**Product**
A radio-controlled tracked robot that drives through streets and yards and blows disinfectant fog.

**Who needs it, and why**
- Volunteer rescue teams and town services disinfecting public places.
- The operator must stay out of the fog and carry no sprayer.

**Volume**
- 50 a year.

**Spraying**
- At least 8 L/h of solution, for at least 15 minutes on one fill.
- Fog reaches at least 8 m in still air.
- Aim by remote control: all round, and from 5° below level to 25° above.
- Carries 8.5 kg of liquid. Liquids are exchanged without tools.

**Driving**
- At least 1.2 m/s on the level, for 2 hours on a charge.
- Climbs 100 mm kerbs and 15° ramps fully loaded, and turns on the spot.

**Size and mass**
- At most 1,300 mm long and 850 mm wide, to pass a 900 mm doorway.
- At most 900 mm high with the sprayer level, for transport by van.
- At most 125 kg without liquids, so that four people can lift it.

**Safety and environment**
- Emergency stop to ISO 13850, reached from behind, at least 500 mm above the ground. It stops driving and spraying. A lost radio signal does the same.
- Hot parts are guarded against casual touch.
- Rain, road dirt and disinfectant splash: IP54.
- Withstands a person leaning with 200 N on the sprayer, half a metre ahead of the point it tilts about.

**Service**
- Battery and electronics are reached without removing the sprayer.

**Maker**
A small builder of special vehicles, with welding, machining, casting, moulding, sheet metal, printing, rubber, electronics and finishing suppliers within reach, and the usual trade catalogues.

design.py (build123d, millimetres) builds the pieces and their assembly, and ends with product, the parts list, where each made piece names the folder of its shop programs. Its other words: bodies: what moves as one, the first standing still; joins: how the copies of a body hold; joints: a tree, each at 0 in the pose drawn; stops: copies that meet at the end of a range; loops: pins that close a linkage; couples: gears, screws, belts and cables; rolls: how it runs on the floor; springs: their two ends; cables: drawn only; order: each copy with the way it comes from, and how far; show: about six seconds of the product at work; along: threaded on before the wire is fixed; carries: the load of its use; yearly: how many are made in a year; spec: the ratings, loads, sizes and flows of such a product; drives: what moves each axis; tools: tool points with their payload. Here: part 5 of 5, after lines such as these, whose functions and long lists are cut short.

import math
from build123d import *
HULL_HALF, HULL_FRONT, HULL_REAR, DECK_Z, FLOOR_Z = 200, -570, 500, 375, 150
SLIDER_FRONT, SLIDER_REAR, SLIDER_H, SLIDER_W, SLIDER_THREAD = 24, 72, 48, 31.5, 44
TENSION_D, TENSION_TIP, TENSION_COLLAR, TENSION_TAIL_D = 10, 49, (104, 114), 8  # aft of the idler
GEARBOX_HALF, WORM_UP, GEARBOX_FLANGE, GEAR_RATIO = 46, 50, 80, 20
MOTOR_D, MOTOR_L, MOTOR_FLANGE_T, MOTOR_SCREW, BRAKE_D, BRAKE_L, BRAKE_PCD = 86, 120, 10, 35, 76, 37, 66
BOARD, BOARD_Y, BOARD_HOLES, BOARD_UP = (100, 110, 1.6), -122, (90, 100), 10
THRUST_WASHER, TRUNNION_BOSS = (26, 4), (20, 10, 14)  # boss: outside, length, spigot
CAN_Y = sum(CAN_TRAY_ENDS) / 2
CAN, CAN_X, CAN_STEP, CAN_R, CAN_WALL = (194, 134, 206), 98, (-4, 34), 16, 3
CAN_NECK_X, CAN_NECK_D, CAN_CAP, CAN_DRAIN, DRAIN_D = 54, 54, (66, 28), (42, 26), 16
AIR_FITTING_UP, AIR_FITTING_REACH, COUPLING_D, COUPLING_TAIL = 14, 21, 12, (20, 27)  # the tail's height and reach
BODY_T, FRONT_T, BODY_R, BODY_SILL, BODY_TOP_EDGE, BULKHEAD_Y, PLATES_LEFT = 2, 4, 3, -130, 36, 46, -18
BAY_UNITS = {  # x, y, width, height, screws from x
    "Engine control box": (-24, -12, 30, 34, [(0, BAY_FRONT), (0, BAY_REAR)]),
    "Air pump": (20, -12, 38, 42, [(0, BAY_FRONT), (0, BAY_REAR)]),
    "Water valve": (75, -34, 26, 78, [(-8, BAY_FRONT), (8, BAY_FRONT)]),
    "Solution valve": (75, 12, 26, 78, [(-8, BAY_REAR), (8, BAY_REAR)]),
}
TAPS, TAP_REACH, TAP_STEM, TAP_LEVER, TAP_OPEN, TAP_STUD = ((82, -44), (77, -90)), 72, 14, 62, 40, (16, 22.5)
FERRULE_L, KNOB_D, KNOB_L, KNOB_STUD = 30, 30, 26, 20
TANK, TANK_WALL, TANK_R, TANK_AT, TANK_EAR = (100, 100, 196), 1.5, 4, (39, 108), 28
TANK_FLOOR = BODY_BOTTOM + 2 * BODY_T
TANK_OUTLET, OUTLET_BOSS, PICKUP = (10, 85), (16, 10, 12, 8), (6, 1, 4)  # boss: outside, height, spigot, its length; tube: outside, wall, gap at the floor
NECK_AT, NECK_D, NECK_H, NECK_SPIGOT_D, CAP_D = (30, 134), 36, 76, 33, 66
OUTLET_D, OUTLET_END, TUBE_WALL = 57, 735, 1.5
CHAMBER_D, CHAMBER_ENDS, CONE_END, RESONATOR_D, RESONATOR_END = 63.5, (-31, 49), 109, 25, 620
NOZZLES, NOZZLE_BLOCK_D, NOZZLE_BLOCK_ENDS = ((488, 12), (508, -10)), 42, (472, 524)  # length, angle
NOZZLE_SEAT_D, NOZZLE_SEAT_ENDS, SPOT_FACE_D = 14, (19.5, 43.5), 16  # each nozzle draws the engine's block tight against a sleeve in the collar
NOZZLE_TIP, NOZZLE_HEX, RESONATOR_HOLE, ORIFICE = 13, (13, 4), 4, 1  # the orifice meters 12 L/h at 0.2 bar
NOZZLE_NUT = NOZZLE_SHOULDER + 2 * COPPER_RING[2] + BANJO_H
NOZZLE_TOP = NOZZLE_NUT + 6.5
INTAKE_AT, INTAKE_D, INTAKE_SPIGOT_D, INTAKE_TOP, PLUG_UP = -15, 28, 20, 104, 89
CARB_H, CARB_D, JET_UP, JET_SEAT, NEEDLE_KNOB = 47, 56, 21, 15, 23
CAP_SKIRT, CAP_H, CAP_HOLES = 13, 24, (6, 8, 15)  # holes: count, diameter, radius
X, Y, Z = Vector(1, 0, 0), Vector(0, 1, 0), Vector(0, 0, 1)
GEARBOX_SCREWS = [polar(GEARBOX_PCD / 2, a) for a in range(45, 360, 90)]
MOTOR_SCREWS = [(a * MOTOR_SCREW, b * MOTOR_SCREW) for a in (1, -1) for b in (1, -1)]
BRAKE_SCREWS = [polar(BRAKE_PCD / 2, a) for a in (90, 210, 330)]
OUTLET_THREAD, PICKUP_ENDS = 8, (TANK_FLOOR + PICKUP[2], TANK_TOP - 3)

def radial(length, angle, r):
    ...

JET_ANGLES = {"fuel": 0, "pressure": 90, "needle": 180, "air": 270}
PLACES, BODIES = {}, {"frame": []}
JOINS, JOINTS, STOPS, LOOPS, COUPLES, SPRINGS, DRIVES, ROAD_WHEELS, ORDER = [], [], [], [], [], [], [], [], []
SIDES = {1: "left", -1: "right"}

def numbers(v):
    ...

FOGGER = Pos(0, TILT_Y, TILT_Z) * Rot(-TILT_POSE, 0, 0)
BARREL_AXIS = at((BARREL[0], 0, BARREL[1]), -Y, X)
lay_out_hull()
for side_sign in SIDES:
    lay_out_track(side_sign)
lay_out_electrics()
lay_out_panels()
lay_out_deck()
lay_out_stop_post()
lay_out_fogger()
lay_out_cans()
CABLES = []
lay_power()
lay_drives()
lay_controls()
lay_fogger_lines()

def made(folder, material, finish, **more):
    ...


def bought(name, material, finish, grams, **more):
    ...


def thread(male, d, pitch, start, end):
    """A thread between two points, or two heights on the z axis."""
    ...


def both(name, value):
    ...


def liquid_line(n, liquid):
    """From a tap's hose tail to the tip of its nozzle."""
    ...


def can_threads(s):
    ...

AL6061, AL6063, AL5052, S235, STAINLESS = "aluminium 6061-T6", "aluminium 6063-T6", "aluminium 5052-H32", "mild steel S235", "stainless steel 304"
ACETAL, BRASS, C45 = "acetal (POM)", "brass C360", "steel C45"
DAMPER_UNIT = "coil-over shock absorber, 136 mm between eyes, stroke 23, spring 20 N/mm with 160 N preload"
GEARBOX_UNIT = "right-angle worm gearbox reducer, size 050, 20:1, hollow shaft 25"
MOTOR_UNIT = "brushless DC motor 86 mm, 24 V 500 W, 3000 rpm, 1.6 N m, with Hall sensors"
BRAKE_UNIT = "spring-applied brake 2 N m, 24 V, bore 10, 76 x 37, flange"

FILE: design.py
ACTUATOR_UNIT = "electric linear actuator 12 V, 1500 N, self-locking with 3500 N holding force, 6 mm/s, stroke 50, IP54"
STOP_UNIT = "emergency stop button 22 mm, 40 mm head, twist release, 2 NC, contact blocks sealed to IP54"
STRAINER_UNIT = "line strainer with 0.4 mm sieve, 6 mm hose tails"
TAP_UNIT = "bulkhead mini ball valve with lever, 8 mm compression end, PTFE seats"
VALVE_UNIT = "solenoid valve 2/2, 12 V 0.5 A, normally closed, 6 mm hose tails, FKM, IP54"
GEARBOX_THREADS = [thread(False, 8, 1.25, (s * GEARBOX_HALF, *p), (s * (GEARBOX_HALF - 15), *p)) for s in SIDES for p in GEARBOX_SCREWS] + [
    thread(False, 6, 1, (x, -GEARBOX_FLANGE, WORM_UP + z), (x, 12 - GEARBOX_FLANGE, WORM_UP + z)) for x, z in MOTOR_SCREWS]
CARB_THREADS = [thread(False, 20, 1.5, 0, 12), thread(True, CARB_D, 1.5, CARB_H - 2.5, 35)] + [thread(False, 6, 1, radial(JET_UP, a, JET_SEAT), radial(JET_UP, a, 6)) for a in JET_ANGLES.values()]
BAY_THREADS = {name: [thread(False, 4, 0.7, (*p, 0), (*p, 8)) for p in screws] for name, (*_, screws) in BAY_UNITS.items()}

product = {
    "name": "Tracked disinfection spraying robot",
    "yearly": 50,
    "pieces": {
        "Hull floor": made("hull_floor", AL5052, "black paint"),
        "Left wall": made("left_wall", AL5052, "black paint"),
        "Right wall": made("right_wall", AL5052, "black paint"),
        "Cross member": made("cross_member", AL6063, "black paint"),
        "Rail": made("rail", AL6063, "black paint"),
        "Sill": made("sill", AL6063, "black paint"),
        "Seam bar": made("seam_bar", AL6063, "black paint"),
        "Deck": made("deck", AL5052, "black paint"),
        "Hatch": made("hatch", AL5052, "black paint"),
        "Front panel": made("front_panel", AL5052, "black paint"),
        "Rear panel": made("rear_panel", AL5052, "black paint"),
        "Stop post": made("stop_post", AL5052, "black paint"),
        "Deck gasket": made("deck_gasket", "foam", "black rubber"),
        "Rear gasket": made("rear_gasket", "foam", "black rubber"),
        "Gasket spacer": bought("aluminium round spacer M5 x 2, plain, outside 10", "aluminium", "aluminium", 0.3),
        "Name plate": made("name_plate", "acrylic", "black plastic"),
        "Side plate": made("side_plate", AL6061, "aluminium"),
        "Arm cheek": made("arm_cheek", AL6061, "aluminium"),
        "Arm hub": made("arm_hub", AL6061, "aluminium"),
        "Roller hub": made("roller_hub", AL6061, "aluminium"),
        "Idler hub": made("idler_hub", AL6061, "aluminium"),
        "Standoff": made("standoff", AL6061, "aluminium"),
        "Road wheel": made("road_wheel", AL6061, "aluminium"),
        "Roller": made("roller", AL6061, "polished aluminium"),
        "Idler disc": made("idler_disc", AL6061, "black anodised aluminium"),
        "Idler slider": made("idler_slider", AL6061, "aluminium", threads=[thread(False, TENSION_D, 1.5, (SLIDER_REAR, 0, 0), (SLIDER_REAR - SLIDER_THREAD, 0, 0))]),
        "Tension anchor": made("tension_anchor", AL6061, "aluminium"),
        "Tension screw": made("tension_screw", STAINLESS, "stainless steel", threads=[thread(True, TENSION_D, 1.5, TENSION_TIP, TENSION_COLLAR[0] - 3)]),
        "Axle": made("axle", STAINLESS, "stainless steel"),
        "Pivot sleeve": made("pivot_sleeve", STAINLESS, "stainless steel"),
        "Pivot bush": made("pivot_bush", "phosphor bronze", "bronze"),
        "Damper body": bought(DAMPER_UNIT, "aluminium", "black anodised aluminium", 45),
        "Damper rod": bought(DAMPER_UNIT, "steel", "blackened steel", 55),
        "Damper spring": bought(DAMPER_UNIT, "spring steel", "#4a1412 paint", 75),
        "Track": bought("endless rubber track belt 150 x 60 x 42, steel cord", "rubber", "#2b2927 rubber", 6500),
        "Bearing housing": made("bearing_housing", AL6061, "black anodised aluminium"),
        "Drive shaft": made("drive_shaft", C45, "zinc steel"),
        "Sprocket hub": made("sprocket_hub", C45, "black zinc steel"),
        "Sprocket": made("sprocket", ACETAL, "black plastic"),
        "Sprocket ring": made("sprocket_ring", S235, "black paint"),
        "Shaft washer": made("shaft_washer", S235, "black paint"),
        "Gearbox case": bought(GEARBOX_UNIT, "aluminium", "grey paint", 1900, threads=GEARBOX_THREADS),
        "Gearbox wheel": bought(GEARBOX_UNIT, "bronze", "bronze", 1200),
        "Gearbox worm": bought(GEARBOX_UNIT, "steel", "steel", 300),
        "Motor stator": bought(MOTOR_UNIT, "aluminium and steel", "black paint", 1900, threads=[thread(False, 4, 0.7, (*p, MOTOR_L), (*p, MOTOR_L - 10)) for p in BRAKE_SCREWS]),
        "Motor rotor": bought(MOTOR_UNIT, "steel", "steel", 900),
        "Brake body": bought(BRAKE_UNIT, "mild steel S235", "zinc steel", 764),
        "Brake disc": bought(BRAKE_UNIT, "steel", "black linings", 53),
        "Shaft seal": bought("rotary shaft seal 40 x 52 x 7, type A, nbr", "rubber", "black rubber", 12),
        "Circlip": bought("shaft circlip DIN 471 25 x 1.2, groove 23.9 x 1.3", "spring steel", "blackened spring steel", 1.8, flexible=True),
        "Key": bought("parallel key DIN6885 A 8 x 7 x 22, steel C45", "steel C45", "bright steel", 9),
        "Bearing 6001 outer ring": {"bought": "BEARING 6001"},
        "Bearing 6001 inner ring": {"bought": "BEARING 6001"},
        "Bearing 6205 outer ring": {"bought": "BEARING 6205"},
        "Bearing 6205 inner ring": {"bought": "BEARING 6205"},
        "Equipment tray": made("equipment_tray", AL5052, "aluminium"),
        "Battery strap": made("battery_strap", S235, "black paint"),
        "Controller board": made("controller_board", "FR4", "green"),
        "Battery": bought("LiFePO4 battery pack 24 V 40 Ah, with BMS protection and thermistor", "ABS", "blue plastic", 8500),
        "Motor driver": bought("brushless motor driver 24 V, 30 A, 60 A peak, with Hall inputs and brake output", "aluminium", "black anodised aluminium", 380),
        "Contactor": bought("sealed DC contactor 100 A, coil 12 V 3 W", "PA6", "black plastic", 300),
        "Fuse holder": bought("fuse holder with 80 A ANL fuse", "PA6", "black plastic", 90),
        "Blade fuses": bought("two-way blade fuse block with cover, 2 x 10 A", "PA6", "black plastic", 45),
        "Converter": bought("DC-DC converter 24 V to 12 V, 10 A, fused", "aluminium", "aluminium", 250),
        "Receiver": bought("radio control receiver 2.4 GHz, 5 V, S.BUS, with failsafe", "ABS", "black plastic", 15),
        "Board post": bought("male-female hexagon standoff M3 x 10 + 6, 5.5 across flats, brass", "brass", "brass", 2.23, threads=[thread(True, 3, 0.5, -0.75, -6), thread(False, 3, 0.5, BOARD_UP, BOARD_UP - 6)]),
        "Isolator": bought("battery isolator switch 100 A, 22 mm panel hole, IP54", "PA6", "red plastic", 90, threads=[thread(True, 22, 1.5, 0, -12)]),
        "Isolator nut": bought("battery isolator switch 100 A, 22 mm panel hole, IP54", "PA6", "grey plastic", 3, threads=[thread(False, 22, 1.5, 0, 4)]),
        "Charge socket": bought("GX aviation connector, 20 mm panel socket, 2 pins, 250 V, 10 A, with cap, IP54", "zinc", "chrome", 28, threads=[thread(True, 20, 1, 0, -12)]),
        "Charge socket nut": bought("GX aviation connector, 20 mm panel socket, 2 pins, 250 V, 10 A, with cap, IP54", "PA6", "grey plastic", 3, threads=[thread(False, 20, 1, 0, 4)]),
        "Aerial": bought("bulkhead aerial 2.4 GHz, right angle, IP54", "PA6", "black plastic", 20, threads=[thread(True, 10, 0.75, 0, -12)]),
        "Aerial nut": bought("bulkhead aerial 2.4 GHz, right angle, IP54", "PA6", "grey plastic", 3, threads=[thread(False, 10, 0.75, 0, 4)]),
        "Key switch": bought("key switch 12 mm, 12 V 2 A, with key, IP54 front and back", "PA6", "black plastic", 14, threads=[thread(True, 12, 0.75, 0, -12)]),
        "Key switch nut": bought("key switch 12 mm, 12 V 2 A, with key, IP54 front and back", "PA6", "grey plastic", 3, threads=[thread(False, 12, 0.75, 0, 4)]),
        "Start button": bought("panel push button 16 mm, momentary, 3 A, lit 12 V, IP54 front and back", "PA6", "red plastic", 16, threads=[thread(True, 16, 1, 0, -12)]),
        "Start button nut": bought("panel push button 16 mm, momentary, 3 A, lit 12 V, IP54 front and back", "PA6", "grey plastic", 3, threads=[thread(False, 16, 1, 0, 4)]),
        "Fog switch": bought("toggle switch 12 mm, 12 V 6 A, with sealing boot, IP54 front and back", "PA6", "green plastic", 16, threads=[thread(True, 12, 0.75, 0, -12)]),
        "Fog switch nut": bought("toggle switch 12 mm, 12 V 6 A, with sealing boot, IP54 front and back", "PA6", "grey plastic", 3, threads=[thread(False, 12, 0.75, 0, 4)]),
        "Stop engine button": bought("panel push button 12 mm, momentary, normally closed, 2 A, IP54 front and back", "PA6", "#6a1c1c plastic", 9, threads=[thread(True, 12, 0.75, 0, -12)]),
        "Stop engine button nut": bought("panel push button 12 mm, momentary, normally closed, 2 A, IP54 front and back", "PA6", "grey plastic", 3, threads=[thread(False, 12, 0.75, 0, 4)]),
        "Conduit gland": bought("low conduit gland M25 x 1.5, IP68", "PA6", "black plastic", 20, threads=[thread(True, 25, 1.5, 0, -12)]),
        "Conduit gland nut": bought("low conduit gland M25 x 1.5, IP68", "PA6", "grey plastic", 3, threads=[thread(False, 25, 1.5, 0, 4)]),
        "Cable gland": bought("low cable gland M12 x 1.5, IP68", "PA6", "black plastic", 5, threads=[thread(True, 12, 1.5, 0, -12)]),
        "Cable gland nut": bought("low cable gland M12 x 1.5, IP68", "PA6", "grey plastic", 3, threads=[thread(False, 12, 1.5, 0, 4)]),
        "Stop button": bought(STOP_UNIT, "pa6", "black plastic", 14, threads=[thread(True, 22, 1.5, -13, -0.5)]),
        "Stop button head": bought(STOP_UNIT, "pa6", "red plastic", 14),
        "Stop button nut": bought(STOP_UNIT, "pa6", "grey plastic", 4, threads=[thread(False, 22, 1.5, -8, -2)]),
        "Stop button contacts": bought(STOP_UNIT, "pa6", "grey plastic", 28),
        "Bridge": made("bridge", S235, "black paint"),
        "Cradle": made("cradle", S235, "black paint"),
        "Cradle cheek": made("cradle_cheek", S235, "black paint"),
        "Actuator clevis": made("actuator_clevis", S235, "black paint"),
        "Yoke base": made("yoke_base", AL5052, "black paint"),
        "Upright": made("upright", AL5052, "black paint"),
        "Actuator lug": made("actuator_lug", AL5052, "black paint"),
        "Can tray": made("can_tray", AL5052, "black paint"),
        "Can clamp": made("can_clamp", AL5052, "black paint"),
        "Yoke cap": made("yoke_cap", AL6061, "black anodised aluminium"),
        "Trunnion": made("trunnion", STAINLESS, "stainless steel"),
        "Thrust washer": made("thrust_washer", ACETAL, "black plastic"),
        "Trunnion boss": made("trunnion_boss", STAINLESS, "stainless steel", threads=[thread(False, 8, 1.25, TRUNNION_BOSS[1], -BODY_T)]),
        "Trunnion bush": bought("flanged plain bush 12 x 14 x 7, flange 20, plastic", "acetal (POM)", "black plastic", 1),
        "Actuator housing": bought(ACTUATOR_UNIT, "aluminium and zinc", "black paint", 400),
        "Actuator motor": bought(ACTUATOR_UNIT, "steel", "black paint", 273),
        "Actuator rod": bought(ACTUATOR_UNIT, "stainless steel", "chrome", 217),
        "Solution can": bought("HDPE fogger tank 4.3 L for 0.3 bar, with air, outlet and drain ports, left hand", "HDPE", "#f4f2f8 plastic", 490, threads=can_threads(1)),
        "Water can": bought("HDPE fogger tank 4.3 L for 0.3 bar, with air, outlet and drain ports, right hand", "HDPE", "#e6dccb plastic", 490, threads=can_threads(-1)),
        "Can cap": bought("can cap 54 mm with seal", "PP", "#f5721e plastic", 22, threads=[thread(False, CAN_NECK_D, 4, 1, CAN_CAP[1] - 2)]),
        "Drain plug": bought("drain cock M16 with twist knob", "PP", "#f5721e plastic", 10, threads=[thread(True, DRAIN_D, 1.5, -3, -14)]),
        "Drain washer": bought("flat sealing washer 16 x 22 x 2, EPDM", "rubber", "black rubber", 0.4),
        "Outlet coupling": bought("shut-off quick coupling M12 x 1.5 with O-ring, and its swivel elbow for 6 mm hose", "PP", "white plastic", 9, threads=[thread(True, COUPLING_D, 1.5, 0, -10)]),
        "Air tee": bought("push-in run tee M10 x 1 with O-ring, 6 mm tube, swivelling", "PA6", "black plastic", 16, threads=[thread(True, 10, 1, 0, -6)]),
        "Air elbow": bought("push-in elbow M10 x 1 with O-ring, 6 mm tube, swivelling", "PA6", "black plastic", 13, threads=[thread(True, 10, 1, 0, -6)]),
        "Thumb screw": bought("knurled thumb screw M6 x 12, with collar, head 24 x 15", "steel", "black zinc steel", 28, threads=[thread(True, 6, 1, 0, -12)]),
        "Strainer bowl": bought(STRAINER_UNIT, "PP", "white plastic", 25),
        "Strainer cap": bought(STRAINER_UNIT, "PP", "#f5721e plastic", 15),
        "Casing": made("casing", STAINLESS, "stainless steel"),
        "Front plate": made("front_plate", STAINLESS, "stainless steel"),
        "Bulkhead": made("bulkhead", STAINLESS, "stainless steel"),
        "Shroud": made("shroud", STAINLESS, "stainless steel"),
        "Handle stand": made("handle_stand", STAINLESS, "stainless steel"),
        "Handle tube": made("handle_tube", STAINLESS, "stainless steel"),
        "Handle end": made("handle_end", STAINLESS, "stainless steel"),
        "Jacket seat": made("jacket_seat", STAINLESS, "stainless steel"),
        "Heat shield": bought("self-adhesive heat shield, ceramic fibre with foil face, 6 mm, for 250 C at the adhesive", "ceramic fibre", "aluminium", 40),
        "Loop tab": made("loop_tab", STAINLESS, "stainless steel"),
        "Strap loop": made("strap_loop", STAINLESS, "stainless steel"),
        "Tank shell": made("tank_shell", STAINLESS, "stainless steel"),
        "Tank floor": made("tank_floor", STAINLESS, "stainless steel"),
        "Tank lid": made("tank_lid", STAINLESS, "stainless steel"),
        "Tank outlet": made("tank_outlet", STAINLESS, "stainless steel", threads=[thread(False, 10, 1, OUTLET_BOSS[1], OUTLET_BOSS[1] - OUTLET_THREAD)]),
        "Pickup tube": made("pickup_tube", STAINLESS, "stainless steel"),
        "Tank stay": made("tank_stay", STAINLESS, "stainless steel"),
        "Air flange": made("air_flange", STAINLESS, "stainless steel"),
        "Outer jacket": made("outer_jacket", STAINLESS, "stainless steel"),
        "Inner jacket": made("inner_jacket", STAINLESS, "stainless steel"),
        "Guard": made("guard", STAINLESS, "stainless steel"),
        "Guard ring": made("guard_ring", STAINLESS, "stainless steel"),
        "Muzzle guard": made("muzzle_guard", STAINLESS, "stainless steel"),
        "Muzzle ring": made("muzzle_ring", STAINLESS, "stainless steel"),
        "Collar": made("collar", STAINLESS, "stainless steel"),
        "Chamber": made("chamber", STAINLESS, "stainless steel"),
        "Cone": made("cone", STAINLESS, "stainless steel"),
        "Chamber cap": made("chamber_cap", STAINLESS, "stainless steel"),
        "Chamber spider": made("chamber_spider", STAINLESS, "stainless steel"),
        "Resonator": made("resonator", STAINLESS, "stainless steel"),
        "Valve plate": made("valve_plate", STAINLESS, "stainless steel"),
        "Outlet tube": made("outlet_tube", STAINLESS, "stainless steel"),
        "Upper feed pipe": made("upper_feed_pipe", STAINLESS, "stainless steel"),
        "Lower feed pipe": made("lower_feed_pipe", STAINLESS, "stainless steel"),
        "Handle ferrule": made("handle_ferrule", STAINLESS, "stainless steel", threads=[thread(False, 10, 1.5, FERRULE_L, FERRULE_L - KNOB_STUD - 3)]),
        "Handle knob": made("handle_knob", ACETAL, "black plastic", threads=[thread(True, 10, 1.5, -KNOB_STUD, -3)]),
        "Cap gasket": made("cap_gasket", "rubber FKM", "black rubber"),
        "Tank neck": made("tank_neck", STAINLESS, "stainless steel", threads=[thread(True, NECK_D, 2, NECK_H - 6, NECK_H - 28)]),
        "Fuel cap": made("fuel_cap", ACETAL, "#2a48c8 plastic", threads=[thread(False, NECK_D, 2, -26, -4)]),
        "Nozzle block": made("nozzle_block", STAINLESS, "stainless steel", threads=[thread(False, 8, 1.25, radial(n, a, NOZZLE_SEAT_ENDS[0]), radial(n, a, RESONATOR_D / 2)) for n, a in NOZZLES]),
        "Nozzle": made("nozzle", STAINLESS, "stainless steel", threads=[thread(True, 8, 1.25, NOZZLE_TIP, NOZZLE_TIP + 9), thread(True, 6, 1, NOZZLE_TOP, NOZZLE_NUT - 2)]),
        "Nozzle seat": made("nozzle_seat", STAINLESS, "stainless steel"),
        "Banjo": made("banjo", STAINLESS, "stainless steel"),
        "Copper ring": bought("flat sealing ring DIN 7603 6 x 10 x 1, copper, for M6", "copper", "copper", 0.43),
        "Intake tube": made("intake_tube", STAINLESS, "stainless steel", threads=[thread(True, 20, 1.5, INTAKE_TOP + 11, INTAKE_TOP + 3)]),
        "Carburettor": made("carburettor", AL6061, "blue anodised aluminium", threads=CARB_THREADS),
        "Intake cap": made("intake_cap", ACETAL, "#2a48c8 plastic", threads=[thread(False, CARB_D, 1.5, -CAP_SKIRT, -3)]),
        "Diaphragm": made("diaphragm", "PTFE", "white plastic"),
        "Diaphragm stop": made("diaphragm_stop", AL6061, "aluminium"),
        "Jet": made("jet", BRASS, "brass", threads=[thread(True, 6, 1, 6, JET_SEAT - 2)]),
        "Fuel jet": made("fuel_jet", BRASS, "brass", threads=[thread(True, 6, 1, 6, JET_SEAT - 2)]),
        "Needle": made("needle", BRASS, "brass", threads=[thread(True, 6, 1, 6.5, NEEDLE_KNOB - 2)]),
        "Spark plug": bought("spark plug M10 x 1 with cap sealed to IP54", "steel and ceramic", "black rubber", 40, threads=[thread(True, 10, 1, 0, -8.6)]),
        "Engine control box": bought("engine control box with electronic ignition 12 V 1 A and sealed plugs, IP54, earthed by its screws", "PA6", "black plastic", 150, threads=BAY_THREADS["Engine control box"]),
        "Air pump": bought("diaphragm starting air pump 12 V 1 A, with check valve, IP54", "PA6", "grey plastic", 220, threads=BAY_THREADS["Air pump"]),
        "Solution valve": bought(VALVE_UNIT, "PA6", "black plastic", 130, threads=BAY_THREADS["Solution valve"]),
        "Water valve": bought(VALVE_UNIT, "PA6", "black plastic", 130, threads=BAY_THREADS["Water valve"]),
        "Fuel valve": bought("petrol shut-off solenoid valve 12 V 0.3 A, normally closed, IP54, with sieve and non-return, M10 x 1 with seal, 4 mm hose tail", "brass", "nickel", 80, threads=[thread(True, 10, 1, 0, -6)]),
        "Flame switch": bought("in-line pressure switch for pulsed air, closes at 0.1 bar, opens within 1 s, 12 V 3 A, IP54, 4 mm hose tails, M5 stud", "PA6", "black plastic", 25, threads=[thread(True, 5, 0.8, 0, -5)]),
        "Check valve": bought("air check valve with relief at 0.2 bar and a 0.4 mm bleed, 4 mm hose tails, M5 stud, FKM", "aluminium", "blue anodised aluminium", 14, threads=[thread(True, 5, 0.8, 0, -5)]),
        "Tap body": bought(TAP_UNIT, "brass", "nickel", 70, threads=[thread(True, 10, 1, 0, -10)]),
        "Tap lever": bought(TAP_UNIT, "stainless steel", "#23409a plastic", 15, threads=[thread(True, 6, 1, X * TAP_STUD[0], X * TAP_STUD[1])]),
        "Cap screw M3x6": {"bought": "ISO4762 M3x6"},
        "Cap screw M4x45": {"bought": "ISO4762 M4x45"},
        "Cap screw M6x20": {"bought": "ISO4762 M6x20"},
        "Cap screw M6x35": {"bought": "ISO4762 M6x35"},
        "Cap screw M6x45": {"bought": "ISO4762 M6x45"},
        "Cap screw M6x55": {"bought": "ISO4762 M6x55"},
        "Cap screw M8x20": {"bought": "ISO4762 M8x20"},
        "Cap screw M8x25": {"bought": "ISO4762 M8x25"},
        "Cap screw M8x45": {"bought": "ISO4762 M8x45", "finish": "black zinc steel"},
        "Cap screw M8x55": {"bought": "ISO4762 M8x55", "finish": "black zinc steel"},
        "Button screw M4x6": {"bought": "ISO7380 M4x6", "finish": "stainless steel"},
        "Button screw M4x8": {"bought": "ISO7380 M4x8", "finish": "stainless steel"},
        "Button screw M5x6": {"bought": "ISO7380 M5x6", "finish": "stainless steel"},
        "Button screw M5x8": {"bought": "ISO7380 M5x8", "finish": "stainless steel"},
        "Button screw M5x10": {"bought": "ISO7380 M5x10", "finish": "stainless steel"},
        "Button screw M5x12": {"bought": "ISO7380 M5x12", "finish": "stainless steel"},
        "Button screw M6x10": {"bought": "ISO7380 M6x10", "finish": "stainless steel"},
        "Button screw M6x12": {"bought": "ISO7380 M6x12", "finish": "stainless steel"},
        "Button screw M6x16": {"bought": "ISO7380 M6x16", "finish": "stainless steel"},
        "Button screw M8x25": {"bought": "ISO7380 M8x25", "finish": "stainless steel"},
        "Button screw M8x30": {"bought": "ISO7380 M8x30", "finish": "stainless steel"},
        "Seam screw M5x12": {"bought": "ISO7380 M5x12", "finish": "black zinc steel"},
        "Countersunk screw M5x12": {"bought": "ISO10642 M5x12"},
        "Frame bolt M10x130": {"bought": "ISO4017 M10x130", "finish": "black zinc steel"},
        "Lock nut M6": {"bought": "ISO7040 M6"},
        "Lock nut M8": {"bought": "ISO7040 M8"},
        "Lock nut M10": {"bought": "ISO7040 M10"},
        "Dome nut M6": {"bought": "DIN1587 M6", "finish": "stainless steel"},
        "Clinch nut M4": {"bought": "CLINCH M4", "finish": "stainless steel"},
        "Clinch nut M5": {"bought": "CLINCH M5", "finish": "stainless steel"},
        "Clinch nut M6": {"bought": "CLINCH M6", "finish": "stainless steel"},
        "Washer M10": {"bought": "ISO7089 M10"},
        "Set screw M5x12": {"bought": "ISO4026 M5x12"},
        "Grommet": bought("rubber grommet for a 12 mm hole, 12 x 8, 2 mm panel", "rubber", "black rubber", 0.95, flexible=True),
        "Thin nut M6": {"bought": "ISO4035 M6"},
        "Thin nut M10x1": {"bought": "ISO4035 M10x1"},
        "E-clip 7": {"bought": "DIN6799 7"},
    },
    "bodies": BODIES,
    # Screws without a lock nut go in with thread locker, the jets with thread sealant, and the nozzles with copper paste; none is listed as a join
    "joins": JOINS,
    "joints": JOINTS,
    "stops": STOPS,
    "loops": LOOPS,
    "couples": COUPLES,
    "springs": SPRINGS,
    "drives": DRIVES,
    # It stands on its tracks, and the road wheels run inside them; the sprockets drive, and it steers by their difference
    # It is rated for kerbs up to 100 high, loaded; on 150 it would tip over backwards
    "rolls": {"along": [0, -1, 0], "wheels": ROAD_WHEELS, "driven_by": "left wheel 1"},
    "tools": [{"on": "Outlet tube-1", "at": numbers((FOGGER * BARREL_AXIS * Pos(0, 0, OUTLET_END)).position), "payload_kg": 0},
              {"on": "Tank shell-1", "at": numbers((FOGGER * Pos(*TANK_AT, TANK_FLOOR + TANK[2] / 2)).position), "payload_kg": 1.4},  # petrol
              {"on": "Can tray-1", "at": [0, CAN_Y, DECK_Z + CAN[2] / 2], "payload_kg": 8.5}],  # solution and water
    # 24 V: battery (40 Ah, 80 A fuse) - isolator - contactor - two drivers (30 A, 60 A peak each), in 10 mm2 cable.
    # Two 10 A blade fuses guard the thin leads: the charge socket's, ahead of the isolator, and the converter's, behind it.
    # 12 V, 10 A: converter - controller board. The stop button has two channels, both read by the processor; either alone drops the contactor.
    # Channel 1 feeds three fuses on the board: 4 A for the actuator (3 A), 1.5 A for the air pump (1 A), 2 A for the engine. Channel 2, fused at 1 A, feeds the contactor's and relays' coils.
    # Engine: key switch and stop-engine button lie in series ahead of ignition (1 A) and fuel valve (0.3 A); the flame switch lies behind them, ahead of solution and water valves (0.5 A each).
    # 5 V, 0.2 A: regulator on the board - processor, receiver and driver inputs.
    # Each motor: phases, Hall sensors and brake, in three cables from its own driver. Drivers: speed, direction, enable and tacho in one cable from the board.
    # Actuator: two change-over relays on the board, through the deck's small gland. Ignition, air pump, valves and switches: board - conduit - engine control box.
    # The spark returns by the engine, nozzles, barrel and casing to the control box's screws.
    # Petrol flows only while the engine, or the starting air, sucks it. When the flame dies, the flame switch shuts both liquids, the processor shuts the fuel valve, and the cans bleed down in two minutes.
    # The stop button, or a lost signal, drops the contactor, applies both brakes, and shuts all three valves.
    # A tilt sensor on the controller board is to stop forward drive before the robot tips backwards; its angle is still to be set.
    "cables": CABLES,
    "order": ORDER,
    "show": [
        {"move": {**both("drive", 200), "tilt": 35}, "seconds": 1.6},
        {"move": {**both("drive", 400), "tilt": -5}, "seconds": 1.6},
        {"move": {**both("drive", 480), **both("arm 2", 12), "tilt": 10}, "seconds": 0.7},
        {"move": {**both("drive", 560), **both("arm 2", 0), **both("arm 3", 12), "tilt": 20}, "seconds": 0.7},
        {"move": {**both("drive", 640), **both("arm 3", 0), "tilt": 0}, "seconds": 0.8},
        {"move": {"tap 1": 90, "tap 2": 90}, "seconds": 0.6},
    ],
    "carries": [{"on": ["Can tray-1"], "newtons": 90}],
    "spec": {
        "grams": 99000,
        "size": [1170, 730, 800],
        "volts": 24, "watts": 1000, "ip": 54,  # the IP number is the hull's; the fogger's casing is open, so its electrical parts are each sealed
        "hot": {"Chamber-1": 700, "Resonator-1": 500},
        "flows": [liquid_line(0, "disinfectant"), liquid_line(1, "water")],
        "loads": [{"joint": "left drive", "newton_metres": 55}, {"joint": "right drive", "newton_metres": 55}, {"on": "Collar-1", "newtons": 200, "way": [0, 0, -1]}],
    },
}
